We need our own indoor 12 kV vacuum circuit breaker for the 800 mm panels we build: a three-pole truck that the operator wheels in and racks between test and service. Plan on 1,500 a year at a factory cost under €3,000. Ratings are 50 Hz, 1250 A, 31.5 kA for 4 s, 80 kA peak, 42 kV for a minute and 75 kV impulse, to IEC 62271-100, with 10,000 operations in rooms up to 40 °C.

The cubicle is fixed; heights are above its rails. Its six round contacts are 49 mm thick, on 210 mm pole spacing, at 280 and 555 mm. Ours must end 598 mm behind the truck's front face. Wheels measure 652 mm overall. Slots for 18 × 6 mm tongues, reaching 341 mm either side of centre, hold the truck's front while the rest racks 200 mm. Our standard crank fits a 14 mm square, and 25 turns is the most people accept. The shutters ride on a 75 mm high rail on each side, underside at 73 mm. The truck also closes an opening 638 mm wide and 633 mm high, and plugs into a 58-way control socket. Our lift table takes 150 kg.

The operator stands in front of a live breaker, so earthed metal has to separate him from high voltage. Nobody may rack it while it's closed, or close it between positions. Away from the test position, something must stand at least 6 mm out of the truck's right end to bar the cubicle's earthing switch. Control supply is 220 V, at most 2 A per circuit. It should be ready to close again within 10 s, and with the supply dead he must still be able to close and trip it. Fitters must be able to change a worn pole on site.

## Design

**What a fault and a dead supply ask for**

1. **Fault forces.** At 80 kA peak the outer poles push the middle one sideways. Over 275 mm of parallel current path at 210 mm pitch this is 0.866 × 2×10⁻⁷ × 80,000² × 275/210 = 1450 N. The same current tries to part the closed contacts. I press each pair together with 3100 N, an estimate that the short-circuit test must prove.

2. **Heat.** I expect about 45 µΩ per pole, so 1250² × 45×10⁻⁶ = 70 W each and 210 W in all. Air has to carry this off without a fan.

**Three poles that can be changed and can breathe**

3. **Interrupters stand in open epoxy cylinders.** Casting the epoxy solid round each interrupter would fill the ring between its 88 mm ceramic and the bore, about 129 mm across there. Over 158 mm that adds about a litre, or 1.8 kg a pole, and a worn interrupter would scrap the casting. In an open cylinder air rises from the slots in the base and leaves under the cap, and the interrupter lifts out. Five M10 bolts and one pin hold a pole to the truck.

4. **Current path.** Thirty silvered copper fingers grip each fixed contact. Copper arms lead to terminals cast into the cylinder. Two foil links feed the moving stem; their 2 × 36 × 6 = 432 mm² carry 2.9 A/mm². The brackets inside the pole are aluminium extrusions. In copper, each upper one would weigh about 0.8 kg more and cost more.

5. **Insulated drive.** Each pull rod has 85 mm of ribbed cast epoxy between its metal ends. Disc springs in its live end give the contact force.

**Closing on 2 A, or on none**

6. **A spring closes the breaker.** Closing takes an estimated 53 J. A solenoid doing that in 50 ms needs over 1 kW, while 2 A at 220 V gives 440 W. A magnetic actuator with capacitors can't be closed once they have run down. A spring that rises from 650 to 2710 N over 48 mm stores 81 J. A 70 W gear motor or a hand crank charges it, and buttons or coils release it.

7. **Toggles carry the contact force.** Through rockers with arms of 93 and 84 mm, 3100 N becomes 3.4 kN at each main-shaft crank. On a 35.5 mm crank at right angles, three poles would load the latch with 365 N m. I let crank and link come almost into line when closed, which leaves a lever of 1.2 mm and about 12 N m; the opening spring adds about 50. The rods travel 14.8 mm: 11 mm of gap, and the rest compresses the disc springs.

8. **The flyweight meets the buffer.** It carries most of the 50 J left at the end of a trip, so its nose strikes the buffer directly. Over 23 mm that is about 2.2 kN.

**Racking that can't go wrong**

9. **A two-start screw.** A single-start Tr20 × 4 would need 50 turns for 200 mm. A lead of 10 mm needs 20. The thread is left-handed, so turning clockwise racks in.

10. **One slide works both main locks.** The crank must push a spring-loaded plate back 9.5 mm to get its full hold on the square. A pin on that plate lifts the interlock slide 5.8 mm, out of a notched bar. If the breaker is closed, the main shaft's crank stops the slide after 2.2 mm. Between positions the slide rides on the bar, blocks the closing latch and opens the closing circuit.

11. **Earthing lock.** A roller on the same plate drives a wedge-ended slide 7.6 mm out of the truck's right end. A catch holds it there until the truck is back in test.

**An earthed wall as the backbone**

12. **Folded and welded sheet.** One 4 mm mild-steel sheet forms the back wall, the pole deck and the rear skirt, between operator and poles. A cast frame would need large tooling that 1,500 a year repays slowly.

**How the pieces are made**

- Frame, chassis, covers, links and slides: laser-cut, folded where needed, then painted or zinc-plated. Bearing seats are bored or reamed after welding. The S700MC for beam and socket guard must come from a mill that allows an inside bend radius of one thickness.
- Pole cylinders, arm sleeves and pull rods: epoxy gelled in moulds. Bores need draft, and metal inserts need grooves to hold them.
- Pole, drive and latch cranks and stem clamps: forged, then milled where they fit.
- Shafts, wheels, arms and stems: turned; the mechanism's shafts are then hardened and ground.
- Tulip fingers: blanked, since 270,000 a year pay for a die.
- Fascia, pole caps, plug hood and lever: injection moulded.
- Interrupters: ceramic, copper and stainless parts brazed in vacuum.

**Bought**

Gear motor, chain, bearings, backstop clutch, solenoids, switches, buffer, disc springs, foil links, plug insert, hose and fasteners.

**Order of assembly**

1. Weld the frame, ream and bore its seats, coat it, and bolt on the shutter brackets.
2. Thread the main shaft through its cranks; add rockers, lever and latches.
3. Fit the charging shaft, motor, chain, button plate and buffer.
4. Braze the interrupters, build each column, and lower it into its cylinder.
5. Bolt on the poles and pin their rods.
6. Hook on and tension the main springs; set gap and wipe.
7. Add sleeves, arms and tulips.
8. Build the chassis, bolt it underneath, and connect the earth bar.
9. Fit board, wiring, shield, plug and cover.

**Check against the brief**

- Contacts 210 mm apart at 280 and 555 mm, 598 mm reach, 652 mm wheels, 18 × 6 mm tongues to 341 mm, 75 mm shutter rails at 73 mm and 14 mm square: met as drawn.
- Opening of 638 × 633 mm: met as drawn. The side strips stop above the service caps, which alone would leave 25 × 36 mm open at each lower corner, between beam and strip. The top shield's foot is cut away for strips and hose elbow, which would leave slits 4 mm high. A finger or a wire could pass there. So an earthed 2 mm corner plate behind each strip reaches 10 mm below the beam's top, and at the cuts the shield's wall runs down to 0.5 mm above the roof. The corner plates' room in the cubicle is to be checked.
- Control socket: a 58-way plug is provided; fit to be tried.
- Racking: met, 200 mm in 20 turns of 25 allowed. But the racking screw has no torque limiter. At 25 N m and an assumed efficiency of 0.43 it pushes with 25 × 2π/0.010 × 0.43, about 6.7 kN, and I estimate 305 MPa in the beam. In S355 that would be too near yield for a beam that carries the locks, so the beam, with its edge bars and socket guard, is of S700MC, which yields at 700 MPa. The plain sheet then takes 25 × 700/305 = 57 N m; its welds and the 6 mm S355 tongues, which share the push, are still to be worked out. Whether the standard crank can be forced beyond the weakest has to be measured; if so, the screw needs a torque limiter.
- Mass under 150 kg: the first estimate was 120 kg, and adding up the pieces gives 136 kg. To be weighed.
- Control current: met for the coils, at 242/220 = 1.1 A of 2 A. Not shown for the motor: its circuit is allowed 0.6 A, but its starting current is to be measured; above 2 A it needs a series resistor.
- Ready within 10 s: half a turn at 30°/s takes 6 s, or 8 s if the pawl must find the next notch. To be timed under load.
- Closing and tripping without supply: met, by hand crank and buttons.
- No racking while closed: to be tested with a forced crank. The slide still sits 3 mm deep in its notch when the main shaft stops it, but by then the first 2 mm of the square stands clear of its shroud. So the socket ring must shroud 2 mm more, and the slide's strength against a forced crank be worked out.
- No closing between positions: met; the slide overlaps the latch's paddle by 3.2 mm.
- Earthing lock of 6 mm: met with the crank on, when 7.6 mm stands out. With it off, the catch's play leaves 6.4 mm; tolerances have yet to be taken off, and may call for a tighter notch. The catch is fully in its notch only about 6 mm off test; what it holds before that must be calculated.
- Earthed separation: met by the back wall and, above it, the earthed top shield, with side strips and corner plates beside them. The deck's openings for the pull rods lead into the base, behind the earthed front cover.
- Pole change on site: provided for; to be tried.
- Current ratings, temperature rise at 40 °C and 10,000 operations: to be tested.
- 42 kV and 75 kV: to be tested. Neighbouring tulips are 120 mm apart when free, and a millimetre or two less when spread on their contacts. IEC 60071-2 gives 120 mm for 75 kV; if the test fails, the poles need barriers between them.
- €3,000: not costed. Sheet frame, aluminium brackets and standard bought units serve it.

**Trade-offs I accept**

- Closing has an estimated 7 J to spare at its tightest, with 15% lost to friction. That stays open until measured; if it falls short, shorter anchor sleeves must tighten the closing spring.
- Cam and link are solid. If a trip is held during closing, the contacts touch and reopen at once.

design.py (build123d, millimetres) builds the pieces and their assembly, and ends with product, the parts list, where each made piece names the folder of its shop programs. Its other words: bodies: what moves as one, the first standing still; joins: how the copies of a body hold; joints: a tree, each at 0 in the pose drawn; stops: copies that meet at the end of a range; loops: pins that close a linkage; couples: gears, screws, belts and cables; followers: pushed along until they touch; rolls: how it runs on the floor; springs: their two ends; order: each copy with the way it comes from, and how far; show: about six seconds of the product at work; along: threaded on before the wire is fixed; yearly: how many are made in a year; spec: the ratings, loads, sizes and flows of such a product; drives: what moves each axis; tools: tool points with their payload; unit: two parts of one bought reducer or screw; harnesses: wires and cables with their ends, holds and runs, cut to length; fills: oil, gas, sand, potting or vacuum in a vessel, not drawn. Part 1 of 8:

FILE: design.py
"""Withdrawable indoor vacuum circuit breaker, 12 kV, 1250 A, 31.5 kA: open, discharged, in the test position."""

import math

from build123d import *


# ---------------------------------------------------------------- plane geometry; points of the mechanism are (y, z)


def polar(centre, radius, angle):
    return (centre[0] + radius * math.cos(math.radians(angle)), centre[1] + radius * math.sin(math.radians(angle)))


def heading(start, end):
    return math.degrees(math.atan2(end[1] - start[1], end[0] - start[0])) % 360


def seen_from(origin, point):
    return (point[0] - origin[0], point[1] - origin[1])


def knee(a, reach_a, b, reach_b, side):
    """Where two links from a and b meet: left (1) or right (-1) of the line from a to b."""
    span = math.dist(a, b)
    return polar(a, reach_a, heading(a, b) + side * math.degrees(math.acos((reach_a**2 + span**2 - reach_b**2) / (2 * reach_a * span))))


# ---------------------------------------------------------------- frame and covers
SIDES = (-1, 1)
PLAY, SLOT_PLAY = 0.05, 0.25  # running clearance, off the shaft; and each side of a slide in its cut slot
TIGHT, PIN_TIGHT, CUP_TIGHT = 0.05, 0.03, 0.02  # interference of press fits, of ground pins in reamed holes, and of drawn cups in their N6 seats
COARSE = {3: 0.5, 4: 0.7, 5: 0.8, 6: 1, 8: 1.25, 10: 1.5, 12: 1.75, 16: 2}
DRAFT, FORGE_DRAFT, FORGE_STOCK = 0.6, 6, 1
ROOT_R = 0.8  # inside corners of mouldings
WALL = 4
CASE_HALF, CASE_BOTTOM, CASE_TOP = 294, 48, 493
INSIDE = CASE_HALF - WALL
CASE_FRONT, CASE_BACK, BASE_BACK = 10.5, 172, 388
KNEE_Z, DECK_Y, DECK = 272, 213, 118  # the back wall slopes from the knee down to the pole deck
ROOF_T = 3
EAVES = CASE_TOP - ROOF_T
VENT, VENT_Z = (112, 20), 79  # slots to 20 keep a hand out, ISO 13857
LIFT_HOLE, LIFT_D = (135, 457), 30
SERVICE_HOLE, SERVICE_D = (72, 68), 18
JIG_HOLE, JIG_HOLE_D = (143, 403), 4  # locates each side in the welding jig
ACCESS_D = 26  # the charging shaft goes in here
PIN_HOLE_D = 16
EARTH_SCREW = (112, 311)  # the paint is masked off under its lug, under the earth bar and under the foot pads
FOOT_X, FOOT_YS, FOOT_T = 260, (70, 345), 12  # four M12 on 520 x 275
SILL_NOTCH, SILL_BACK, GUSSET_TOP = 41, 76, 170
BLOCK, BLOCK_L = 25, 15
COVER_T, COVER_SCREW_Z = 1.5, 70
COVER_SCREW_X = INSIDE - BLOCK / 2
COVER_CATCH, COVER_CATCHES, COVER_LIP = (30, 6, 3), [(s * 220, 13) for s in SIDES], 22  # under the roof
FASCIA_W, FASCIA_H, FASCIA_Z, FASCIA_D, FASCIA_T = 372, 430, 274, 15, 3
FASCIA_RIM, FASCIA_RECESS, FASCIA_THROAT = 5, 0.6, 8
FASCIA_SCREWS = [(s * 174, FASCIA_Z + k * 195) for s in SIDES for k in (-1, 0, 1)]
RATING_PLATE, RATING_T, RATING_AT = (70, 26), 0.5, (-247, 474)
TYPE_PLATE, TYPE_AT = (96, 64), (200, 600)
SHIELD_HALF, SHIELD_TOP, SHIELD_Y, SHIELD_T = 319, 637, 74, 2
SHIELD_SCREWS = [(s * 274, 61) for s in SIDES]
STRIP_FRONT, STRIP_BOTTOM, STRIP_LEG_TOP = 22, 82, 455
CORNER_BOTTOM = 36  # behind the beam and the wheel's tread
STRIP_SCREWS = [(42, 222), (42, 401)]
CLINCH_HOLE = 8.7  # for clinch nuts M6
LOCK_PLATE_X = 285
BRACKET_Y, BRACKET_END, BRACKET_Z, BRACKET_H, BRACKET_W, BRACKET_T = 264, 433, 77, 75, 26, 3
BRACKET_BOLTS = [(283, 102), (348, 102)]

# ---------------------------------------------------------------- chassis
RACK_TRAVEL, SCREW_Z = 200, 26
SCREW_D, RACK_LEAD, RACK_PITCH, RACK_DEPTH, RACK_ROOT, RACK_FLANKS = 20, 10, 5, 2.75, 1.8, 30  # Tr20 x 10 P5 LH to ISO 2904
CRANK_SQUARE, SQUARE_L, NECK_D, RUN_OUT = 14, 21, 14, 8
TRAY_HALF, TRAY_FRONT, TRAY_BACK, TRAY_BOTTOM, TRAY_T = 298, 32, 382, 8, 3
TRAY_FLOOR = TRAY_BOTTOM + TRAY_T
TRAY_LIP, POST_HOLE, POST_TOP = 22, 24, 15.5
CROSS_YS = (TRAY_FRONT, 86, 367)
WHEEL_YS, WHEEL_OUT, WHEEL_W, TREAD_D, FLANGE_D = (53, 353), 326, 25, 38, 46
WHEEL_Z = FLANGE_D / 2
RAIL_Z = WHEEL_Z - TREAD_D / 2  # the cubicle's rails, on which the treads run
AXLE_D, AXLE_HOLE, AXLE_KEY, AXLE_KEY_DEPTH, WHEEL_BORE = 14, 10.1, 8, 7, 16
WHEELS = [(s, y) for s in SIDES for y in WHEEL_YS]
BEAM_HALF, BEAM_FRONT, BEAM_D, BEAM_H, BEAM_T = 322, -3, 30, 40, 2.5
BEAM_WEB = BEAM_FRONT + BEAM_T
STIFFENER, STIFFENER_HALF, STIFFENER_Z = (4, 6), 270, 17.5  # flat bars along the flanges' edges: the beam bears the crank's full thrust of 6.7 kN
GUIDE_XS, GUIDE_T = (133, BEAM_HALF - 3), 3  # the tongues' guides
TONGUE_TIP, TONGUE_SHOULDER, TONGUE_Y, TONGUE_Z, TONGUE_H, TONGUE_T, TONGUE_TRAVEL = 341, 186, 7, 32, 18, 6, 20
HANDLE_X, HANDLE_SPAN, HANDLE_Z, HANDLE_D, HANDLE_REACH = 244, 96, TONGUE_Z, 10, 36
HANDLE_BEND, HANDLE_TAP = 13, 13
HANDLE_LEGS = (HANDLE_X - HANDLE_SPAN / 2, HANDLE_X + HANDLE_SPAN / 2)
GUARD_HALF, GUARD_NOSE, GUARD_D, GUARD_H = 155, 123, 28, 44
GUARD_WEB = BEAM_FRONT - BEAM_T
SOCKET_FACE, SOCKET_T, SOCKET_TRAVEL, SOCKET_STUD_X = -27, 6, 9.5, 37
SOCKET_BORE, SOCKET_SPIGOT, SOCKET_WAY, SPRING_SEAT = 30, 3, 10.6, 15
SOCKET_Y, SOCKET_BACK = SOCKET_FACE + SOCKET_SPIGOT, SOCKET_FACE + SOCKET_T  # the springs' seats, and the rear face
SOCKET_STUDS = [(s * SOCKET_STUD_X, 0) for s in SIDES]
SOCKET_STOPS = [(s * 61, 8) for s in SIDES]
COLLAR_D, COLLAR_L, COLLAR_PIN, SCREW_BUSH_D = 28, 18, 5.5, 24
NUT, NUT_L, NUT_Y, NUT_SCREW_X, NUT_TAP = (60, 28), 30, TRAY_FRONT + WALL, 23, 14
COLLAR_YS = (NUT_Y - COLLAR_L, NUT_Y + NUT_L + RACK_TRAVEL)  # both stop on the nut, so the crank's full torque loads no sheet
BAR_X, BAR_T, BAR_BOTTOM, BAR_TOP, BAR_END = 99, 8, 14, 32, 330  # guide bars
NOTCH_Y, NOTCH_W, NOTCH_DEPTH = 52, 30, 7.5
NOTCH_YS = (NOTCH_Y, NOTCH_Y + RACK_TRAVEL)  # test, service
# a pin on the socket plate's bar lifts the interlock slide out of each notch, so a closed breaker keeps the crank off the screw
LOCK_X, LOCK_BOTTOM, LOCK_TOP, LOCK_END, LOCK_LIFT, LOCK_RAMP, LOCK_PIN_D, LOCK_PIN_L = 71, 19, 36, 300, 6, 33, 8, 32
LOCK_PINS = [(y - 1.5, BAR_TOP - NOTCH_DEPTH + SLOT_PLAY + LOCK_PIN_D / 2) for y in NOTCH_YS]
STRIKER, STRIKER_D, STRIKER_L = (BAR_END - 10, 20), 6, 35
# a tongue that isn't home lays its tail across the socket plate's way, and keeps the crank off the screw
TAIL_END, TAIL_H, TAIL_NECK = LOCK_X + BAR_T / 2 + 1, 8, 3.5
CATCH_PIVOT, CATCH_BORE, CATCH_T, CATCH_TIP, CATCH_SPACERS = (14, 20), 6.2, 6, 22, (18, 5)  # the tongues' catches
CATCH_X = BAR_X + BAR_T / 2 + CATCH_SPACERS[0] + 0.5
CATCH_LEDGE, CATCH_FINGER, CATCH_PEG_L = 28.5, (4.5, 40), 14  # the spring's seat; the finger's width and top
CATCH_PEGS = [(s * (CATCH_X + CATCH_T / 2), 22.5) for s in SIDES]
SWITCH_PAD_T, SWITCH_SLOT = 4, (7.2, 3.2)  # the position switches are set in slots
BOND_SCREW = (72, 67)
# one copper bar of 250 mm2 runs from the cubicle's earthing contact to an M12 bolt on the frame: 110 A/mm2 at 27.4 kA
EARTH_BAR_W, EARTH_BAR_T, EARTH_BAR_FRONT, EARTH_BAR_TOP, BOND_HOLE, BOND_NUT = 50, 5, 110, 84, 13.5, (17, 3, 20.6, 8.5)  # the clinch nut's shank and body
EARTH_BAR_SCREWS = [(BOND_SCREW[0] + s * 14, EARTH_BAR_FRONT + 14) for s in SIDES]  # ahead of the contact's track, where no current flows
# A roller on the socket plate drives a wedge-ended slide out of the beam's right end, which the cubicle bars while its earthing switch is closed.
# Away from the test position the right catch holds it out, and it bars that switch. Ramps and slides are greased
EARTHING_ROLLER, EARTHING_ROLLER_AT, ROLLER_ARM_Z, ROLLER_ARM_T, WEDGE_SLOPE = (13, 6, 5), (42.5, 8), 14.5, 3, 0.8  # ball bearing 686
EARTHING_Y, EARTHING_Z, EARTHING_W, EARTHING_T, EARTHING_NOTCH = 14, SCREW_Z - BEAM_H / 2 + BEAM_T, 16, 4, 4
EARTHING_PIN, EARTHING_PIN_D, EARTHING_PIN_L, EARTHING_TRAVEL = (56, 12), 6, 18, SOCKET_TRAVEL * WEDGE_SLOPE
GUIDE_PEG_D, ROLLER_HATCH, DOWEL_OVER, DOWEL_HOLE = 5, 3.8, 0.006, 5.97  # the roller sits on a dowel m6
GUIDE_PEG = (58, EARTHING_Y + (EARTHING_W + GUIDE_PEG_D) / 2 - EARTHING_NOTCH + 0.15)  # takes the roller's thrust where it acts

# ---------------------------------------------------------------- controls on the front
BUTTON_X, BUTTON_Z, BUTTON_D, BUTTON_TRAVEL = 70, SCREW_Z + 250, 28, 8
FLAG_XS, FLAG_Z, FLAG_W, FLAG_R = (0, 108), BUTTON_Z + 135, 38, 50
COUNTER_Z, COUNTER_SCREW = 352, 12
HAND_X, HAND_Z = 162, 209
PANEL_Y, PANEL_T = 13, 3  # button plate
PANEL_BACK = PANEL_Y + PANEL_T
PANEL_THREAD, PANEL_PITCH, PANEL_NUT, PANEL_THREAD_YS = 12, 1, (14, 2), (PANEL_Y - 3.5, PANEL_Y + 1)  # of the button guides

# ---------------------------------------------------------------- hose and plug; points are (x, z)
HOSE_Y, HOSE_D, HOSE_ROOT, HOSE_BORE, HOSE_PITCH = 42, 38, 34, 30, 7.5
ELBOW_X, ELBOW_Z, ELBOW_D, ELBOW_REACH, HOSE_GRIP = -108, 516, 44, 44, 14
HOSE_START = (ELBOW_X - ELBOW_REACH + HOSE_GRIP, ELBOW_Z)
HOSE_RUN = [(28, 0), (98, 41), (54, 49), (72, 82), (52, 18), (202, 0)]  # length, degrees of bend
PLUG_L, PLUG_W, PLUG_H, PLUG_ENTRY, PLUG_NECK = 196, 54, 79, 60, 16
PLUG_PIVOT, PLUG_LEVER_T, PLUG_SWING = (111, 42), 3, 107.5
PLUG_SKIRT, HOSE_SCREW, PLUG_PEG, PLUG_PEG_WINDOW = 29, 9, (101, 12), (8, 13)
PLUG_WALL, PIVOT_D, PIVOT_PAD, PIVOT_SHANK, HOSE_INSERT = 3, 8, 14, (5, 7), (4, 3, 4)
HOSE_PIN_L = 6  # two set screws at each end pass through the hose's wall, behind a turn of its steel spiral
CLIP_W, CLIP_T, PLUG_CLIP, ROOF_CLIP = 12, 1.2, (15, 14, 4), (12, 20.5, 6.6)  # screwed P-clips on the wires: bore, reach to the screw, hole
PLUG_CLIP_AT, ROOF_CLIP_AT = (30, PLUG_CLIP[1], 57.5), (-185, 96 + ROOF_CLIP[1], EAVES - BLOCK_L)

# ---------------------------------------------------------------- poles; y from the pole's axis, heights from the floor
POLE_XS, POLE_Y, POLE_TOP = (-210, 0, 210), 315, 621
ARM_ZS = (RAIL_Z + 280, RAIL_Z + 555)
TUBE_R, TUBE_TOP = 73, 614
BORE_R, BORE_FLAT, BORE_DRAFT = 62, 52, 0.5  # at the inner skirt, where the two cores meet
SKIRT_R, SKIRT_Z, SKIRT_WEB, SKIRT_H = 35.5, 178, 10, 70
SHED_ZS, FOOT_RIB_ZS = (162, 182, 202, 222), (127, 143)
LUG_Z = 436
POLE_BOLTS = [(s * x, y) for x, y in ((42, -72), (56, 54)) for s in SIDES]
INSERT_D, INSERT_L, INSERT_TAP = 18, 28, 18.5
PEG_Z, LID_T, LID_SKIRT, LID_VENT = 599, 2.5, 604, (28, 69)
TERMINAL_D, TERMINAL_FACE = 72, 103
TERMINAL_SCREWS = [(19, -19), (-19, 19)]
TERMINAL_PEGS, TERMINAL_L = [polar((0, 0), 29, a) for a in range(0, 360, 90)], TERMINAL_FACE - BORE_FLAT
TERMINAL_SINK, TERMINAL_TAP, ARM_HOLE = 12, 18, 17.5
REACH = 598 - FASCIA_D  # tips of the tulips
ARM_Y = POLE_Y + TERMINAL_FACE
ARM_D, ARM_BORE, ARM_FLOOR = 50, 36, 12
SLEEVE_D, SLEEVE_L, SLEEVE_COLLAR_D, SLEEVE_COLLAR_L, SLEEVE_BEADS = 85, 122, 91, 18, (-12, -1)
BOSS_D, BOSS_BLEND, FLAT_BACK, FLAT_BACK_ZS, FOOT_H, FOOT_BLEND = 84, 5, 77, (232, 603), 33, 4
FINGERS, FINGER_L, FINGER_T, FINGER_BACK, TULIP_BORE = 30, 42, 3, 41.5, 47.6  # for the fixed contact of 49
FINGER_SEAT = ARM_D / 2 - 1.2  # the groove in the arm's nose that the tulip snaps into
TULIP_Y = REACH - FINGER_L
COMB_Y, COMB_T, COMB_ROOT = 19.5, 2, 32  # the ring that spaces the fingers
GARTERS, GARTER_D, GARTER_R = (5, 11, 30, 36), 5, FINGER_BACK + 1
# the interrupter and what drives it
GAP = 11
STEM_D, SPIGOT_D, CONTACT_D, CONTACT_T, CUP_H = 28, 20, 56, 4, 22
ENVELOPE_D, ENVELOPE_BORE, ENVELOPE_H, END_T, RING_T = 88, 76, 72, 3, 1
SEAL_D, SEAL_BORE, SEAL_H, SEAL_SEAT = 83, 81, 8, 1.5  # Kovar rings, brazed on edge: they shrink with the ceramic, and bend as the steel plates shrink more
BRACKET_PAD, PAD_W, HANGER_T = 56, 60, 18
STEM_TOP = ARM_ZS[1] - BRACKET_PAD / 2
BOTTLE_TOP = STEM_TOP - 5 - END_T  # inside the end plates
BOTTLE_MID = BOTTLE_TOP + SEAL_SEAT - SEAL_H - ENVELOPE_H - RING_T / 2
BOTTLE_BOTTOM = 2 * BOTTLE_MID - BOTTLE_TOP
FIXED_FACE = BOTTLE_MID + 10
MOVING_FACE = FIXED_FACE - GAP
FIXED_CUP, MOVING_CUP = FIXED_FACE + CONTACT_T + CUP_H, MOVING_FACE - CONTACT_T - CUP_H
SHIELD_SEAT, BELLOWS_SEAT, SUPPORT_SEAT = 1, 1.2, 1  # steps that centre the end shields, the bellows and the contact supports in the furnace
BELLOWS_FOOT = BOTTLE_BOTTOM + SHIELD_SEAT
BELLOWS_L = MOVING_CUP - 1 - BELLOWS_FOOT
HUB_T, GUIDE_TAP, GUIDE_R, GUIDE_L, GUIDE_FLANGE, GUIDE_SCREWS = 12, 6, 31, 22, 3, [polar((0, 0), 25, a) for a in (30, 150, 270)]
STEM_BOTTOM, STEM_FLAT, STEM_FLAT_L, STEM_TAPS = 304, STEM_D / 2 - 1.5, 84, (32, 23)
CLAMP_H, CLAMP_JAW, CLAMP_SCREW_Y, CLAMP_SPOT = 18, 13, -28, 20
SHELF, SHELF_T = 286, 20  # the lower bracket's ring
FOIL_W, FOIL_T, FOIL_XS = 36, 6, (36, 22)  # lower and upper screw
FOIL_SCREWS = [[(i * x, k * 9) for i in SIDES for k in SIDES] for x in FOIL_XS]
FOIL_SEATS = (SHELF + FOIL_T, STEM_BOTTOM + CLAMP_H + FOIL_T)
POT_BOTTOM, POT_FLOOR, POT_TOP, POT_D, CAP_D, BUSH_D = 226, 242, 284, 40, 46, 52
POT_PITCH, POT_THREAD = 1.5, (255, POT_TOP - 4)
DISCS, STACK_H = 16, 36
ROD_BOTTOM, ROD_TOP = 115, 246
POT_FLATS, POT_FLAT_Z, POT_FLAT_L, PISTON_FLATS, PISTON_FLAT_L, CAP_PIN_D, CAP_PINS = 36, 247, 8, 15, 10, 4, [(s * 14, 0) for s in SIDES]  # for spanners
# gap and wipe are set under the deck, on the finished breaker: the pull rod is turned on its fork's thread by the insert's hexagon, and locked by the wipe nut
ROD_HEX, ROD_HEX_L, ROD_INSERT_Z, ROD_INSERT_L, ROD_TAP, FORK_TOP = 22, 12, 109, 32, 22, 127
RELIEF_D, RELIEF_L = 9.6, 3  # of the M12 threads

# ---------------------------------------------------------------- mechanism
MAIN, CHARGE, ROCKER = (138, 175), (86, 319), (222, 86)
SHAFT_D, SEAT_D, BOSS_SPIGOT, BOSS_L, BEARING_L = 25, 32, 38, 26, 20
# the closing spring bows the charging shaft, so it runs in bearings that tilt with it, and its backstop floats on it and leans on a pin
CHARGE_SEAT, CHARGE_SPIGOT, CHARGE_BOSS_D, CHARGE_SHOULDER, CHARGE_BEARING_LS = 52, 58, 64, 40, (15, 18)  # 6205 and 22205
BACKSTOP_L, BACKSTOP_HUB_L, TORQUE_ARM = 30, 33, 60
TORQUE_PIN = polar(CHARGE, TORQUE_ARM, 0)
INNER_X, OUTER_X, MOTOR_X = 38, 130, 190  # inner faces of the plates
BAY = INNER_X + WALL
PANEL_SCREWS = [(s * (OUTER_X + WALL + BLOCK / 2), z) for s in SIDES for z in (250, 350)]
HUB_R, HUB_L, CRANK_T, TIP_R, CROSS_PIN, TIMING_PIN = 19, 24, 10, 11, 8, 4
SWING, OVERTHROW, MAIN_STOP = 40, 41, 43  # main shaft: latched; on the cam's dwell, while the trip prop drops in; at its stop
PIN_D, LINK_L, LINK_T = 10, 61.5, 4
FORK_IN = CRANK_T / 2 + 0.25
FORK_OUT = FORK_IN + LINK_T
LINK_GRIP, WELD_PLAY = 2 * FORK_OUT + 0.4, 1  # end play of the link pins; and at each end of what spans two welded plates
POLE_CRANK, POLE_ANGLE = 35.5, 229  # closed, the toggle is nearly straight, and the trip latch bears 1100 N; flex and play take 0.6 of its 3.8 of wipe
ROCKER_FRONT, ROCKER_REAR = ROCKER[0] - MAIN[0], POLE_Y - ROCKER[0]
# the toggles turn in composite bushes, and each pull rod's pin in a bronze block that slides in the rocker's window
LINK_BUSH, PIVOT_BUSH, ROCKER_PIN_D, ROCKER_R, LUG_T = (12, PIN_D, CRANK_T), (14, 12, CRANK_T), 12, 19, 6
LUG_OUT = FORK_IN + LUG_T
SLIDE_BLOCK, ROD_WINDOW, ROD_EYE = 14, (20, 2.5), (32, 27, 5)  # the window's length and corners; the eye's length, height and corners


def toggle(turn):
    """Crank pin, rocker's front pin and pull rod's pin when the main shaft has turned so far."""
    crank = polar(MAIN, POLE_CRANK, POLE_ANGLE + turn)
    front = knee(ROCKER, ROCKER_FRONT, crank, LINK_L, 1)
    return crank, front, (POLE_Y, ROCKER[1] + ROCKER_REAR * math.tan(math.radians(heading(front, ROCKER))))


CRANK_PIN, ROCKER_PIN, ROD_PIN = toggle(0)
CAM_X, CAM_T, CAM_BASE, CAM_NOSE, CAM_DWELL, CAM_DROP = 99, 14, 21, 33, 228, 18
CAM_CLEAR = 1.5  # open, the roller stands off the cam, so the stop pin alone ends the opening stroke
LEVER, ROLLER_R, ROLLER_W = (150, 262), 15, 15
ROLLER = polar(CHARGE, CAM_BASE + CAM_CLEAR + ROLLER_R, 272)
DRIVE_CRANK, DRIVE_ANGLE = 40, 160
DRIVE_PIN = polar(MAIN, DRIVE_CRANK, DRIVE_ANGLE)
LEVER_PIN = polar(DRIVE_PIN, LINK_L, 102)
LEVER_IN, LEVER_T = FORK_OUT + 0.45, 5
LEVER_OUT = LEVER_IN + LEVER_T
LEVER_CLIPS, LEVER_ENDS = (INNER_X - 1.3, BAY + 0.2), (BAY + 1.5, OUTER_X - WELD_PLAY)


def lever_turn(turn):
    """How far the triangular lever has turned when the main shaft has turned so far."""
    pin = knee(LEVER, math.dist(LEVER, LEVER_PIN), polar(MAIN, DRIVE_CRANK, DRIVE_ANGLE + turn), LINK_L, -1)
    return heading(LEVER, pin) - heading(LEVER, LEVER_PIN)


def roller_at(turn):
    return polar(LEVER, math.dist(LEVER, ROLLER), heading(LEVER, ROLLER) + lever_turn(turn))


CAM_TOP = math.dist(CHARGE, roller_at(OVERTHROW)) - ROLLER_R
CAM_THROW = CAM_TOP - CAM_NOSE
CAM_FLANK = CAM_DWELL - math.degrees(math.acos((CAM_BASE - CAM_NOSE) / CAM_THROW))


def cam_turn(turn):
    """How far the charging shaft has turned when its cam has driven the main shaft so far: first with the flank, then with the nose."""
    roller = roller_at(turn)
    lean = math.acos(min((CAM_BASE + ROLLER_R) / math.dist(CHARGE, roller), 1))
    if (CAM_BASE + ROLLER_R) * math.tan(lean) < CAM_THROW * math.sin(math.radians(CAM_DWELL - CAM_FLANK)):
        return (CAM_FLANK + math.degrees(lean) - heading(CHARGE, roller)) % 360
    nose = knee(CHARGE, CAM_THROW, roller, CAM_NOSE + ROLLER_R, 1) if turn < OVERTHROW else roller
    return (CAM_DWELL - heading(CHARGE, nose)) % 360


CENTRE_CRANK_X = INNER_X - 0.5 - HUB_L / 2  # the opening crank; its hub and the shaft spacer locate the main shaft
SHAFT_SPACER = (30, 26, INNER_X - 0.5 - HUB_L / 2)
STOP_D, STOP_L = 10, 20
STOPS = [polar(polar(MAIN, DRIVE_CRANK, a), TIP_R + STOP_D / 2, a + side * 75) for a, side in ((DRIVE_ANGLE, -1), (DRIVE_ANGLE + MAIN_STOP, 1))]
FLY_X, FLY_T, FLY_RIM, FLY_SPAN = -253.5, 20, (60, 124), 96  # the main shaft's flyweight sets the contacts' speed
BUFFER_ARM, BUFFER_NOSE, BUFFER_STROKE, BUFFER_SEAT, BUFFER_BLOCK_T, BUFFER_BLOCK_R, BUFFER_NUT = 80, 12, 23, 235, 15, 23, (32, 8)
NOSE_ANGLE = 180 - math.degrees(math.asin(BUFFER_STROKE / 2 / BUFFER_ARM))
FLY_ANGLE = NOSE_ANGLE + FLY_SPAN / 2
BUFFER_Y, BUFFER_TIP = polar(polar(MAIN, BUFFER_ARM, NOSE_ANGLE), BUFFER_NOSE, 90)
# each main spring is hooked on slack; two M8 screws then draw its anchor bar to the place given: the closing anchor by 15 of a possible 24, down on two sleeves
OPEN_X, OPEN_ANCHOR, OPEN_ANCHOR_D, OPEN_PIN_D = -3, (94, 425), 16, 10
OPEN_SCREW_X, BRIDGE_Z, BRIDGE_T, BRIDGE_W = 23, 450, 10, 26
CLOSE_ANCHOR_D, CLOSE_SCREW_X, CLOSE_SCREW_L, ANCHOR_FLAT, ANCHOR_SADDLE, ANCHOR_SINK = 20, 11.5, 45, 7, 10, (14, 8.2)
CHAIN_X, CHAIN_HUB, CHAIN_BORE, SHIM_T, END_FLOAT = 201.5, (-6, 14), 28, 1, 0.25
CLOSE_X, CLOSE_ANCHOR, CLOSE_PIN_D, THROW, THROW_X = 260, (52, 79), 16, 24, CHAIN_X + CHAIN_HUB[1] + SHIM_T
CLOSE_ANGLE, CLOSE_HEAD, THROW_T = heading(CHARGE, CLOSE_ANCHOR), (18.5, 1.5), 15
ANCHOR_SCREWS, ANCHOR_KEY_HOLE = [(CLOSE_X + s * CLOSE_SCREW_X, CLOSE_ANCHOR[0]) for s in SIDES], 9  # a hexagon key reaches them from below, through the tray
ANCHOR_SLEEVE = (12, 8.2, CLOSE_ANCHOR[1] - ANCHOR_FLAT - CASE_BOTTOM - FOOT_T)
SHEAVE_D, SHEAVE_BEARING = 30, (22, CLOSE_PIN_D, 16)  # the closing spring's hook lies in a sheave that runs on needles, HK1616
SHEAVE_XS = (THROW_X + THROW_T + 0.3, CLOSE_X + SHEAVE_BEARING[2] / 2)
CLOSE_PIN = polar(CHARGE, THROW, CLOSE_ANGLE)
WEB_R, WEB_SPAN, WEB_CORNER = 65, 120, 6
DEAD_CENTRE, CHARGED = 180, 188  # the closing latch stops the shaft just past dead centre
# the drive pawl and its ratchet; points are seen from the charging shaft, with x along the face of the notch that drives
RATCHET_R, RATCHET_ROOT, RATCHET_NOTCHES, RATCHET_W, RATCHET_CORNER, RATCHET_FILLET, BACKLASH = 25, 19, 6, 7, 2.6, 0.5, 0.3
PAWL_T, PAWL_BORE, PAWL_SHANK, PAWL_LIFT, PAWL_ANGLE = 6, 8, 10, 15, CLOSE_ANGLE - 180
PAWL_PIVOT, PAWL_TAIL, PAWL_PEG, PAWL_ANCHOR, EAR_T = (22, 26), (10, 51), (29, -4), (17, -32), 7
PAWL_X, PAWL_SPRING_X = THROW_X - SHIM_T - PAWL_T, THROW_X + EAR_T + 4
LIFT_PIN, LIFT_PIN_D = polar(CHARGE, 55.5, PAWL_ANGLE - CHARGED + 81), 8  # meets the pawl's tail at dead centre
MAIN_ENDS, CHARGE_ENDS = (2 - INSIDE, INSIDE - 2), (BAY - BOSS_L, THROW_X + THROW_T)
LATCH, LATCH_D, LATCH_FLAT, LATCH_SWING = (30, 225), 12, 4, 10
PROP_L, PROP_XS, PROP_TS = 94.5, (-115, 49), (6, 8)  # trip, close
STUD_ROLLER_R, STUD_ROLLER_W, STUD_D, STUD_L = 9.5, 11, 8, 20  # KRV19
# the trip roller's stud sits in an eccentric, which shifts the latched position 2 degrees either way: with the cam on its dwell it is set 1 clear of the prop, and clamped
ECCENTRIC, ECCENTRIC_D, ECCENTRIC_FLATS, ECCENTRIC_HEAD, ECCENTRIC_WASHER = 2, 15, 19, 2, (23, 8.4, 4)
LATCH_CRANK_XS = [x + STUD_ROLLER_W / 2 + 0.5 + head + CRANK_T / 2 for x, head in zip(PROP_XS, (ECCENTRIC_HEAD, 0))]
LATCH_CRANKS = [math.sqrt(math.dist(shaft, LATCH) ** 2 - (PROP_L + STUD_ROLLER_R) ** 2) for shaft in (MAIN, CHARGE)]  # each prop stands square to its crank
LATCHED = [knee(shaft, r, LATCH, PROP_L + STUD_ROLLER_R, 1) for shaft, r in zip((MAIN, CHARGE), LATCH_CRANKS)]
PROP_ANGLES = [heading(LATCH, p) for p in LATCHED]
LATCH_ANGLES = (heading(MAIN, LATCHED[0]) - SWING, heading(CHARGE, LATCHED[1]) + CHARGED)
PADDLE_X, PADDLE_W, PADDLE_T, PADDLE_SCREW, PADDLE_ENDS = 79, 48, 4, 14, (-45, 57)
PADDLE_Y = LATCH[0] + LATCH_FLAT
# the closing hook rides on the main shaft and reaches through the closing paddle; only an open breaker's drive pin lifts it clear
BOLT_X, BOLT_T, BOLT_SILL, BOLT_CLEAR, BOLT_BITE, BOLT_H, SPACER_D = CAM_X - HUB_L / 2 - 4.5, 4, 186, 1.5, 5, 8, 16
BOLT_DROP = math.degrees((BOLT_CLEAR + BOLT_BITE) / (MAIN[0] - PADDLE_Y))
HOOK_SPACER = (30, 26, BOLT_X - BAY - 1.5)
COIL, COIL_Y, COIL_Z, COIL_STROKE = (31, 36, 50), 46, 190, 5.5
COIL_X = BAY + COIL[0] / 2
COIL_SCREWS = [(COIL_Y + k, COIL_Z) for k in (12, 38)]
CHAIN_PITCH, CHAIN_LINKS, CHAIN_ROLLER, CHAIN_TEETH, CHAIN_SPAN = 9.525, 52, 6.35, (15, 30), 138.6  # 06B-1
CHAIN_INSIDE, CHAIN_W, CHAIN_RIVET, CHAIN_PLATE = 5.72, 12.5, 3.28, (8.2, 1.3)
WORM_OFFSET, WORM_RATIO = 24, 20
GEAR = (CHARGE[0] - math.sqrt(CHAIN_SPAN**2 - (CHARGE[1] - HAND_Z + WORM_OFFSET) ** 2), HAND_Z - WORM_OFFSET)
GEAR_SCREWS = [(-24, -28), (26, -28), (8, 38)]
SIGNAL, SIGNAL_CRANK, SIGNAL_X, SIGNAL_T, STRAP_T, SMALL_PIN = (44, FLAG_Z), 30, -121, 4, 2, 5
SIGNAL_ANGLE = heading(MAIN, SIGNAL) - 90 - SWING / 2
SIGNAL_PINS = [polar(shaft, SIGNAL_CRANK, SIGNAL_ANGLE) for shaft in (MAIN, SIGNAL)]
AUX_SCREWS = [(-17, -17), (17, 17)]
DISC_X, DISC_T, DISC_R, DISC_NOTCH, DISC_PIN = 117, 12, 28, 10, 4  # its pin lies beside the feeler's track
FEELER, FEELER_X, FEELER_T, FEELER_HUB, FEELER_POST = (152, 362), 124, 3, 16, 84
FLAG_ARM, FLAG_HEAD, FLAG_STOP, PIVOT_BORE = 20, 6, 43, (8.2, 8.5)
# V3 microswitch with an overtravel plunger: it snaps at 0.8 to 1.6, and bears 5.5
SWITCH_T, SWITCH_PLUNGER, SWITCH_NOSE, SWITCH_PRESS, SWITCH_HOLES = 10.3, (6.3, 16.75), 11, 3.8, [(-11.1, 5.15), (11.1, -5.15)]
SWITCH_END, SWITCH_TABS = 13.9, {"NC": 5.5, "NO": 0, "COM": -5.5}
LIMITS, FEELER_PAD, FEELER_PAD_L = 3, 18, 26  # the motor, ready and signal switches stand side by side over the feeler's pad
LIMIT = (110, FEELER[1] + FEELER_PAD + SWITCH_PLUNGER[1] - SWITCH_PRESS)
LIMIT_SCREWS = [(LIMIT[0] + u, LIMIT[1] - v) for u, v in SWITCH_HOLES]
SLIDE_W, SLIDE_GUIDE_Z = NOTCH_W - 2, 126
SLIDE_ARM = polar(MAIN, DRIVE_CRANK, DRIVE_ANGLE + MAIN_STOP)[1] - TIP_R - 0.3
SLIDE_STRIKER, STRIKER_GAP, LOCK_WIRE_HOLE = (46, SLIDE_ARM - 7), 1.5, (100, 152)  # lifted, the interlock slide opens the closing circuit
LOCK_SWITCH = (SLIDE_STRIKER[0] - SWITCH_PLUNGER[0], SLIDE_STRIKER[1] + STRIKER_D / 2 + STRIKER_GAP + SWITCH_PLUNGER[1])
# a pin in the release shaft holds the latch switch closed at rest; a held close button leaves it open and the motor dead, so the breaker can't pump
LATCH_STRIKER_X, LATCH_STRIKER_L, LATCH_STRIKER_ANGLE, LATCH_STRIKER_ARM, LATCH_PRESS = OUTER_X - SWITCH_T / 2, 70, -33, 60, 3
LATCH_SWITCH = polar(polar(LATCH, LATCH_STRIKER_ARM - SWITCH_PLUNGER[0], LATCH_STRIKER_ANGLE), STRIKER_D / 2 + SWITCH_PLUNGER[1] - LATCH_PRESS, LATCH_STRIKER_ANGLE + 90)
LOCK_SCREWS = [polar(polar(at, u, angle), -v, angle + 90) for at, angle in ((LOCK_SWITCH, 0), (LATCH_SWITCH, LATCH_STRIKER_ANGLE)) for u, v in SWITCH_HOLES]
BOARD, BOARD_AT, BOARD_T, BOARD_STAND, BOARD_HOLE = (110, 130), (-222, 350), 1.6, 12, 4.3
BOARD_HOLES = [(i * 49, k * 59) for i in SIDES for k in SIDES]
TAB, TIE_MOUNT_W, TIE_MOUNT_H = (8, 0.5, 4.8), 19, 4.5  # push-on tabs 4.8 to IEC 61210
WIRE_WINDOW, LACING_Y, LACING_BAR, LACING_XS = (70, 150, 425, 472), 128, (12, 3), (-OUTER_X - WALL, MOTOR_X + WALL)
HOOK_PEG, NECK_END, NECK_DEPTH = 4, 1.5, 0.5  # grooved pins with a neck, DIN 1469
HOOK_DEPTH, CLOSE_WIRE, OPEN_WIRE, PEG_NECK = 1, 9, 6, HOOK_PEG - 2 * NECK_DEPTH
FLAG_PEG = polar(polar(SIGNAL, FLAG_ARM, SWING / 2 - FLAG_STOP), FLAG_HEAD + (HOOK_PEG + TIGHT) / 2, SWING / 2 - FLAG_STOP - 90)
CLOSE_HOOKS, OPEN_HOOKS = [d - 2 * HOOK_DEPTH + CLOSE_WIRE for d in (CLOSE_ANCHOR_D, SHEAVE_D)], [d - 2 * HOOK_DEPTH + OPEN_WIRE for d in (OPEN_ANCHOR_D, OPEN_PIN_D)]
CLOSE_BAR, OPEN_BAR = (CLOSE_ANCHOR_D, 44, CLOSE_WIRE), (OPEN_ANCHOR_D, 62, OPEN_WIRE)  # diameter, length, groove's width
# coil springs: wire, outside, active coils, free length, fitted length; those that pull are measured to the middle of their hooks' wire
CLOSING_SPRING = (CLOSE_WIRE, 54, 17, 235, math.dist(CLOSE_PIN, CLOSE_ANCHOR) + sum(CLOSE_HOOKS) / 2)  # 650 to 2710 N, 81 J, of which closing stores 53
OPENING_SPRING = (OPEN_WIRE, 34, 28, 218, math.dist(DRIVE_PIN, OPEN_ANCHOR) + sum(OPEN_HOOKS) / 2)  # 760 to 1350 N, 29 J; open, 28 N m against the vacuum's 19
TONGUE_SPRING = (1.2, 13.5, 12, 64, TONGUE_SHOULDER - GUIDE_XS[0] - GUIDE_T)
SOCKET_SPRING = (1, 14, 4, 24, GUARD_WEB - SOCKET_Y)
CATCH_SPRING = (0.7, 6.5, 9, 26, SCREW_Z + BEAM_H / 2 - BEAM_T - CATCH_LEDGE)  # 13 N, and 9 with the catch tipped
BUTTON_SPRING = (1, 21, 4, 34, 24)
LATCH_SPRING = (0.8, 8, 8, 27, PADDLE_Y - PANEL_BACK)  # twice what the latch switch needs
FEELER_SPRING = (0.6, 7, 30, 32, 49)
PROP_SPRING = (0.9, 8, 20, 33, 47)
PAWL_SPRING = (0.7, 7, 20, 26, math.dist(PAWL_PEG, PAWL_ANCHOR) + PEG_NECK + 0.7)
EARTHING_SPRING = (0.6, 7, 20, 26, 40)
EARTHING_PEG = (EARTHING_PIN[0] + (EARTHING_PIN_D + PEG_NECK) / 2 - NECK_DEPTH + EARTHING_SPRING[0] - EARTHING_SPRING[4], EARTHING_PIN[1])
PROP_HOOK, FEELER_SEAT = (30, -2), (128, FEELER[1] - 3)
PROP_SEAT = polar(polar(LATCH, PROP_HOOK[0], PROP_ANGLES[0]), PROP_HOOK[1], PROP_ANGLES[0] + 90)
PROP_ANCHOR, PROP_DOG = polar(PROP_SEAT, PROP_SPRING[4] - PROP_SPRING[0] - PEG_NECK, PROP_ANGLES[0] + 90), (PADDLE_Y + PADDLE_T + 2, LATCH[1] + 22)
FEELER_ANCHOR = polar(FEELER_SEAT, FEELER_SPRING[4] - FEELER_SPRING[0] - (PEG_NECK + HOOK_PEG) / 2, -90)

UPRIGHT = (Align.CENTER, Align.CENTER, Align.MIN)


# ---------------------------------------------------------------- sketches and features that many pieces share
def outline(*corners):
    """A polygon; a third number rounds that corner."""
    with BuildSketch() as sketch:
        Polygon(*[c[:2] for c in corners], align=None)
        for c in corners:
            if len(c) == 3:
                fillet(sketch.vertices().sort_by_distance((c[0], c[1], 0))[0], c[2])
    return sketch.sketch


def oblong(u0, u1, v0, v1, radius=None):
    return outline(*[c + (radius,) * bool(radius) for c in ((u0, v0), (u1, v0), (u1, v1), (u0, v1))])


def rounds(d, *centres):
    with BuildSketch() as sketch:
        with Locations(*(centres or [(0, 0)])):
            Circle(d / 2)
    return sketch.sketch


def slots(length, width, *centres, angle=0):
    with BuildSketch() as sketch:
        with Locations(*centres):
            SlotOverall(length, width, angle)
    return sketch.sketch


def hexagon(across_flats):
    with BuildSketch() as sketch:
        RegularPolygon(across_flats / 2, 6, major_radius=False)
    return sketch.sketch


def lobes(*eyes):
    """Eyes (u, v, radius), taken anticlockwise, joined by their outer tangents."""
    corners = []
    for a, b in zip(eyes, eyes[1:] + eyes[:1]):
        normal = heading(a, b) - math.degrees(math.acos((a[2] - b[2]) / math.dist(a[:2], b[:2])))
        corners.append((polar(a, a[2], normal), polar(b, b[2], normal), normal, b))
    with BuildSketch() as sketch:
        with BuildLine():
            for (start, end, normal, eye), after in zip(corners, corners[1:] + corners[:1]):
                Line(start, end)
                ThreePointArc(end, polar(eye, eye[2], normal + (after[2] - normal) % 360 / 2), after[0])
        make_face()
    return sketch.sketch


def folded(t, *path, radius=None):
    """The section of bent sheet that lies left of the path; the inside radius is one thickness unless given."""
    radius = radius or t
    ways = [heading(a, b) for a, b in zip(path, path[1:])]
    near, far = [path[0]], [polar(path[0], t, ways[0] + 90)]
    for corner, before, after in zip(path[1:], ways, ways[1:]):
        bend = (after - before + 180) % 360 - 180
        near.append((*corner, radius + t * (bend > 0)))
        far.append((*polar(corner, t / math.cos(math.radians(bend / 2)), before + bend / 2 + 90), radius + t * (bend < 0)))
    return outline(*near, path[-1], polar(path[-1], t, ways[-1] + 90), *far[::-1])


def half(*corners):
    """Half the section (radius, z) of a round piece."""
    return Plane.XZ * outline(*corners)


def level(z):
    return Plane.XY.offset(z)


def side_on(x):
    """Sketch plane (y, z); it extrudes toward +x."""
    return Plane.YZ.offset(x)


def face_on(y):
    """Sketch plane (x, z); it extrudes toward the front."""
    return Plane.XZ.offset(-y)


def plate(blank, t, *cuts):
    """A flat piece on z = 0, with its holes and windows."""
    with BuildPart() as piece:
        extrude(blank, t)
        for cut in cuts:
            extrude(cut, t, mode=Mode.SUBTRACT)
    return piece.part


def turned(*corners):
    with BuildPart() as piece:
        revolve(half(*corners), Axis.Z)
    return piece.part


def ring(outside, bore, length):
    return plate(rounds(outside), length, rounds(bore))


def tap_hole(d, depth, z=0, way=1):
    """Corners of a blind tapped hole that enters at z and runs that way, from the drill's point to the mouth."""
    core, end = round(d - COARSE[d], 1) / 2, depth + 2 * COARSE[d]
    return [(r, z + way * h) for r, h in ((0, end + 0.6 * core), (core, end), (core, depth), (d / 2, depth), (d / 2, 0))]


def tap_holes(d, depth, plane, *points):
    """Blind tapped holes, from points of the plane along its normal."""
    return [plane * Pos(*point) * turned(*tap_hole(d, depth), (0, 0)) for point in points]


def rack_grooves(root, way, z0, z1):
    """Both grooves of the racking thread, turn by turn from z0 to z1, from the radius root outward (way 1) or inward (-1)."""
    r, spread = root + way * (RACK_DEPTH + 0.5), (RACK_DEPTH + 0.5) * math.tan(math.radians(RACK_FLANKS / 2))
    w = RACK_ROOT / 2
    with BuildPart() as turn:
        with BuildLine() as path:
            Helix(RACK_LEAD, RACK_LEAD, root, lefthand=True)
        sweep(half((root, -w), (r, -w - spread), (r, w + spread), (root, w)), path.line, is_frenet=True)
    return [Pos(0, 0, z0 + k * RACK_LEAD) * Rot(0, 0, start) * turn.part for k in range(math.ceil((z1 - z0) / RACK_LEAD)) for start in (0, 180)]


def coil(spring):
    wire, outside, _, _, fitted = spring
    return ring(outside, outside - 2 * wire, fitted)


def hooked_coil(spring, sunk=0):
    """The eyes of its hooks run along y; sunk: how deep the hooks lie in their pins."""
    wire, outside, _, _, fitted = spring
    eye = (outside - wire) / 2
    with BuildPart() as tube:
        add(coil(spring))
        extrude(face_on(0) * rounds(outside - 2 * (wire - sunk) - 0.02, (0, eye), (0, fitted - eye)), outside, both=True, mode=Mode.SUBTRACT)
    return tube.part


def hook_groove(r, seat, wire):
    return Pos(0, 0, seat) * Torus(r - HOOK_DEPTH + wire / 2, wire / 2, mode=Mode.PRIVATE)


# ---------------------------------------------------------------- standard parts
SOCKET_HEADS = {4: (7, 3), 5: (8.5, 4), 6: (10, 5), 8: (13, 6), 10: (16, 8), 12: (18, 10), 16: (24, 14)}
HEX_HEADS = {6: (10, 4), 8: (13, 5.3), 10: (16, 6.4), 12: (18, 7.5)}
PAN_HEADS = {3: (5.6, 2.4), 3.5: (6.6, 2.9), 4: (8, 3.1), 6: (12, 4.6)}
E_CLIPS = {4: (9, 0.7), 6: (12, 0.7), 8: (16, 1), 9: (18.5, 1.1), 12: (23, 1.3)}
LOCK_WASHERS = {4: (4.1, 7, 1.2), 6: (6.1, 9.9, 1.6), 10: (10.2, 16, 2.5), 12: (12.2, 18, 2.5)}  # DIN 7980
PLAIN_WASHERS = {10: (10.5, 20, 2), 14: (15, 28, 2.5)}  # ISO 7089
CONTACT_WASHERS = {6: (6.1, 12.2, 1.2)}
CONICAL_WASHERS = {6: (6.4, 14, 1.5), 8: (8.4, 18, 2), 12: (13, 29, 3)}  # DIN 6796


def socket_screw(d, length):
    head, key = SOCKET_HEADS[d]
    with BuildPart() as screw:
        revolve(half((0, -length), (d / 2, -length), (d / 2, 0), (head / 2, 0), (head / 2, 0.9 * d), (head / 2 - 0.09 * d, d), (0, d)), Axis.Z)
        extrude(level(0.45 * d) * hexagon(key), d, mode=Mode.SUBTRACT)
    return screw.part


def hex_blank(flats, height):
    with BuildPart() as blank:
        extrude(hexagon(flats), height)
        r, edge = flats / 2, min(0.08 * flats, 0.4 * height)
        revolve(half((0, 0), (r - 0.01, 0), (1.2 * r, edge), (1.2 * r, height - edge), (r - 0.01, height), (0, height)), Axis.Z, mode=Mode.INTERSECT)
    return blank.part


def hex_bolt(d, length):
    with BuildPart() as bolt:
        add(hex_blank(*HEX_HEADS[d]))
        extrude(rounds(d), -length)
    return bolt.part


def hex_nut(d, flats, height):
    with BuildPart() as nut:
        add(hex_blank(flats, height))
        extrude(rounds(d), height, mode=Mode.SUBTRACT)
    return nut.part


def pan_screw(d, length):
    head, height = PAN_HEADS[d]
    with BuildPart() as screw:
        revolve(half((0, -length), (d / 2, -length), (d / 2, 0), (head / 2, 0), (head / 2, height, height / 2), (0, height)), Axis.Z)
        with Locations((0, 0, height)):
            Box(d, 0.2 * d, height, mode=Mode.SUBTRACT)
            Box(0.2 * d, d, height, mode=Mode.SUBTRACT)
    return screw.part


def sunk_screw(d, length):
    with BuildPart() as screw:
        revolve(half((0, -length), (d / 2, -length), (d / 2, -0.62 * d), (1.12 * d, 0), (0, 0)), Axis.Z)
        extrude(hexagon(2 * d / 3), -0.4 * d, mode=Mode.SUBTRACT)
    return screw.part


def set_screw(d, length):
    with BuildPart() as screw:
        extrude(rounds(d), -length)
        extrude(hexagon(d / 2), -d / 2, mode=Mode.SUBTRACT)
    return screw.part


def washer(d, washers=PLAIN_WASHERS):
    bore, outside, t = washers[d]
    return ring(outside, bore, t)


def clinch_nut():
    """M6; its shank is pressed into the sheet below z = 0."""
    return turned((3, -0.9), (CLINCH_HOLE / 2, -0.9), (CLINCH_HOLE / 2, 0), (5.5, 0), (5.5, 4), (3, 4))


def lock_washer(d):
    """Pressed flat."""
    bore, outside, t = LOCK_WASHERS[d]
    return plate(rounds(outside), t, rounds(bore), oblong(0, outside, -t / 4, t / 4))


def on_washer(d, washers=LOCK_WASHERS):
    return Pos(0, 0, washers[d][2])


def heat_set_insert():
    outside, thread, length = HOSE_INSERT
    return ring(outside, thread, -length)


def dowel(d, length):
    return plate(rounds(d), length)


def spring_pin(d, length):
    """As it sits in its hole."""
    return plate(rounds(d + TIGHT), length, rounds(0.6 * d), oblong(0, d, -0.03 * d, 0.03 * d))


def grooved_pin(d, length):
    """Over its ridges."""
    return dowel(d + TIGHT, length)


def necked_pin(d, length):
    with BuildPart() as pin:
        add(grooved_pin(d, length))
        with Locations((0, 0, length - d / 2 - NECK_END)):
            Torus(d / 2 + 0.1, NECK_DEPTH + 0.1, mode=Mode.SUBTRACT)
    return pin.part


def e_clip(groove):
    """Open toward +x."""
    outside, t = E_CLIPS[groove]
    return plate(rounds(outside), t, rounds(groove), oblong(0, outside, -0.425 * groove, 0.425 * groove))


def clip_groove(r, groove, z):
    """Corners of the groove for an E-clip that stands on z, in a shaft of radius r."""
    top = z + E_CLIPS[groove][1] + 0.05
    return [(r, z), (groove / 2, z), (groove / 2, top), (r, top)]

def headed_pin(d, groove, grip):
    """Its head bears on z = 0, its clip stands 0.2 beyond the grip."""
    r, end = (d - PLAY) / 2, grip + 1.2 + d / 4
    return turned((0, -2), (0.7 * d, -2), (0.7 * d, 0), (r, 0), *clip_groove(r, groove, grip + 0.2), (r, end - 0.5), (r - 0.5, end), (0, end))


def push_plug(hole, head):
    """It holds by its ribs, and ends flush with the plate."""
    r = hole / 2 + 0.1
    return turned((0, 0), (r - 1.3, 0), (r - 1.3, -WALL), (r - 0.4, -WALL), (r, 1 - WALL), (r, 0), (head / 2, 0), (head / 2, 2, 1.5), (0, 2))


def hole_plug(hole, head):
    r = hole / 2
    return turned((0, 0), (r - 1.3, 0), (r - 1.3, -5.5), (r - 0.3, -5.5), (r + 0.4, -WALL - 0.3), (r, -WALL), (r, 0), (head / 2, 0), (head / 2, 2, 1.5), (0, 2))


# ---------------------------------------------------------------- units to their data sheets
DAMPER_D = 25  # body thread
DAMPER_PITCH = 1.5  # its pitch
DAMPER_L = 110  # body length
DAMPER_STROKE = 25  # stroke
DAMPER_ROD = 8  # rod diameter
DAMPER_CAP = 19  # button diameter
DAMPER_CH = 9  # button height
DAMPER_NECK = 3  # rod that stays out
BUFFER_FACE = BUFFER_TIP - BUFFER_STROKE + DAMPER_STROKE + DAMPER_NECK + DAMPER_CH


def make_damper_body():
    high = (Align.CENTER, Align.CENTER, Align.MAX)
    with BuildPart() as body:
        Cylinder(DAMPER_D / 2 - DAMPER_PITCH, DAMPER_L, align=high)
        with Locations((0, 0, -3)):
            Cylinder(DAMPER_D / 2, DAMPER_L - 3 - 0.4 * DAMPER_D, align=high)
        with Locations((0, 0.37 * DAMPER_D + 5, 0.3 * DAMPER_D - DAMPER_L), (0, -0.37 * DAMPER_D - 5, 0.3 * DAMPER_D - DAMPER_L)):
            Box(DAMPER_D, 10, DAMPER_D, align=high, mode=Mode.SUBTRACT)  # spanner flats
        Cylinder(DAMPER_ROD / 2 + 0.1, DAMPER_STROKE + 2 * DAMPER_ROD + 2, align=high, mode=Mode.SUBTRACT)
    return body.part


def make_damper_rod():
    with BuildPart() as rod:
        with Locations((0, 0, -2 * DAMPER_ROD)):
            Cylinder(DAMPER_ROD / 2, DAMPER_STROKE + DAMPER_NECK + 2 * DAMPER_ROD, align=(Align.CENTER, Align.CENTER, Align.MIN))
        with Locations((0, 0, DAMPER_STROKE + DAMPER_NECK)):
            Cylinder(DAMPER_CAP / 2, DAMPER_CH, align=(Align.CENTER, Align.CENTER, Align.MIN))
        chamfer(rod.edges().group_by(Axis.Z)[-1], 0.3 * DAMPER_CH)
    return rod.part


LATCH_BUSH_BORE = 12  # shaft diameter
LATCH_BUSH_OD = 14  # housing bore
LATCH_BUSH_L = 7  # length in all, flange included
LATCH_BUSH_FLANGE = 20  # flange diameter
LATCH_BUSH_WALL = 1.0  # wall and flange thickness
LATCH_BUSH_CH = 0.6  # length of the 20 degree lead-in outside


def make_latch_bush_bush():
    lead = LATCH_BUSH_CH * math.tan(math.radians(20))
    with BuildPart() as bush:
        with Locations((0, 0, LATCH_BUSH_WALL - LATCH_BUSH_L)):
            Cylinder(LATCH_BUSH_OD / 2, LATCH_BUSH_L, align=(Align.CENTER, Align.CENTER, Align.MIN))
        chamfer(bush.edges().filter_by(GeomType.CIRCLE).sort_by(Axis.Z)[0], LATCH_BUSH_CH, lead, reference=bush.faces().filter_by(GeomType.CYLINDER)[0])
        Cylinder(LATCH_BUSH_FLANGE / 2, LATCH_BUSH_WALL, align=(Align.CENTER, Align.CENTER, Align.MIN))
        Cylinder(LATCH_BUSH_BORE / 2, 3 * LATCH_BUSH_L, mode=Mode.SUBTRACT)
        fillet(bush.edges().filter_by(GeomType.CIRCLE).group_by(Axis.Z)[-1].sort_by(SortBy.RADIUS)[0], 0.9 * LATCH_BUSH_WALL)  # the bend
        with Locations((0, -LATCH_BUSH_FLANGE / 2, 0)):
            Box(0.1 + 0.008 * LATCH_BUSH_OD, LATCH_BUSH_FLANGE, 3 * LATCH_BUSH_L, mode=Mode.SUBTRACT)  # the joint
    return bush.part


SPROCKET_PITCH = 9.525  # chain pitch
SPROCKET_ROLLER = 6.35  # chain roller diameter
SPROCKET_N = 15  # teeth
SPROCKET_T = 5.3  # tooth width
SPROCKET_PCD = 45.81  # pitch diameter
SPROCKET_OD = 49.7  # diameter over the tips
SPROCKET_BORE = 15  # bore
SPROCKET_HUB = 34  # hub diameter
SPROCKET_L = 25  # overall length, teeth and hub
SPROCKET_KEY = 5  # keyway width
SPROCKET_KEY_TOP = 9.8  # keyway's floor from the bore's axis
SPROCKET_SCREW = 5  # set screw thread
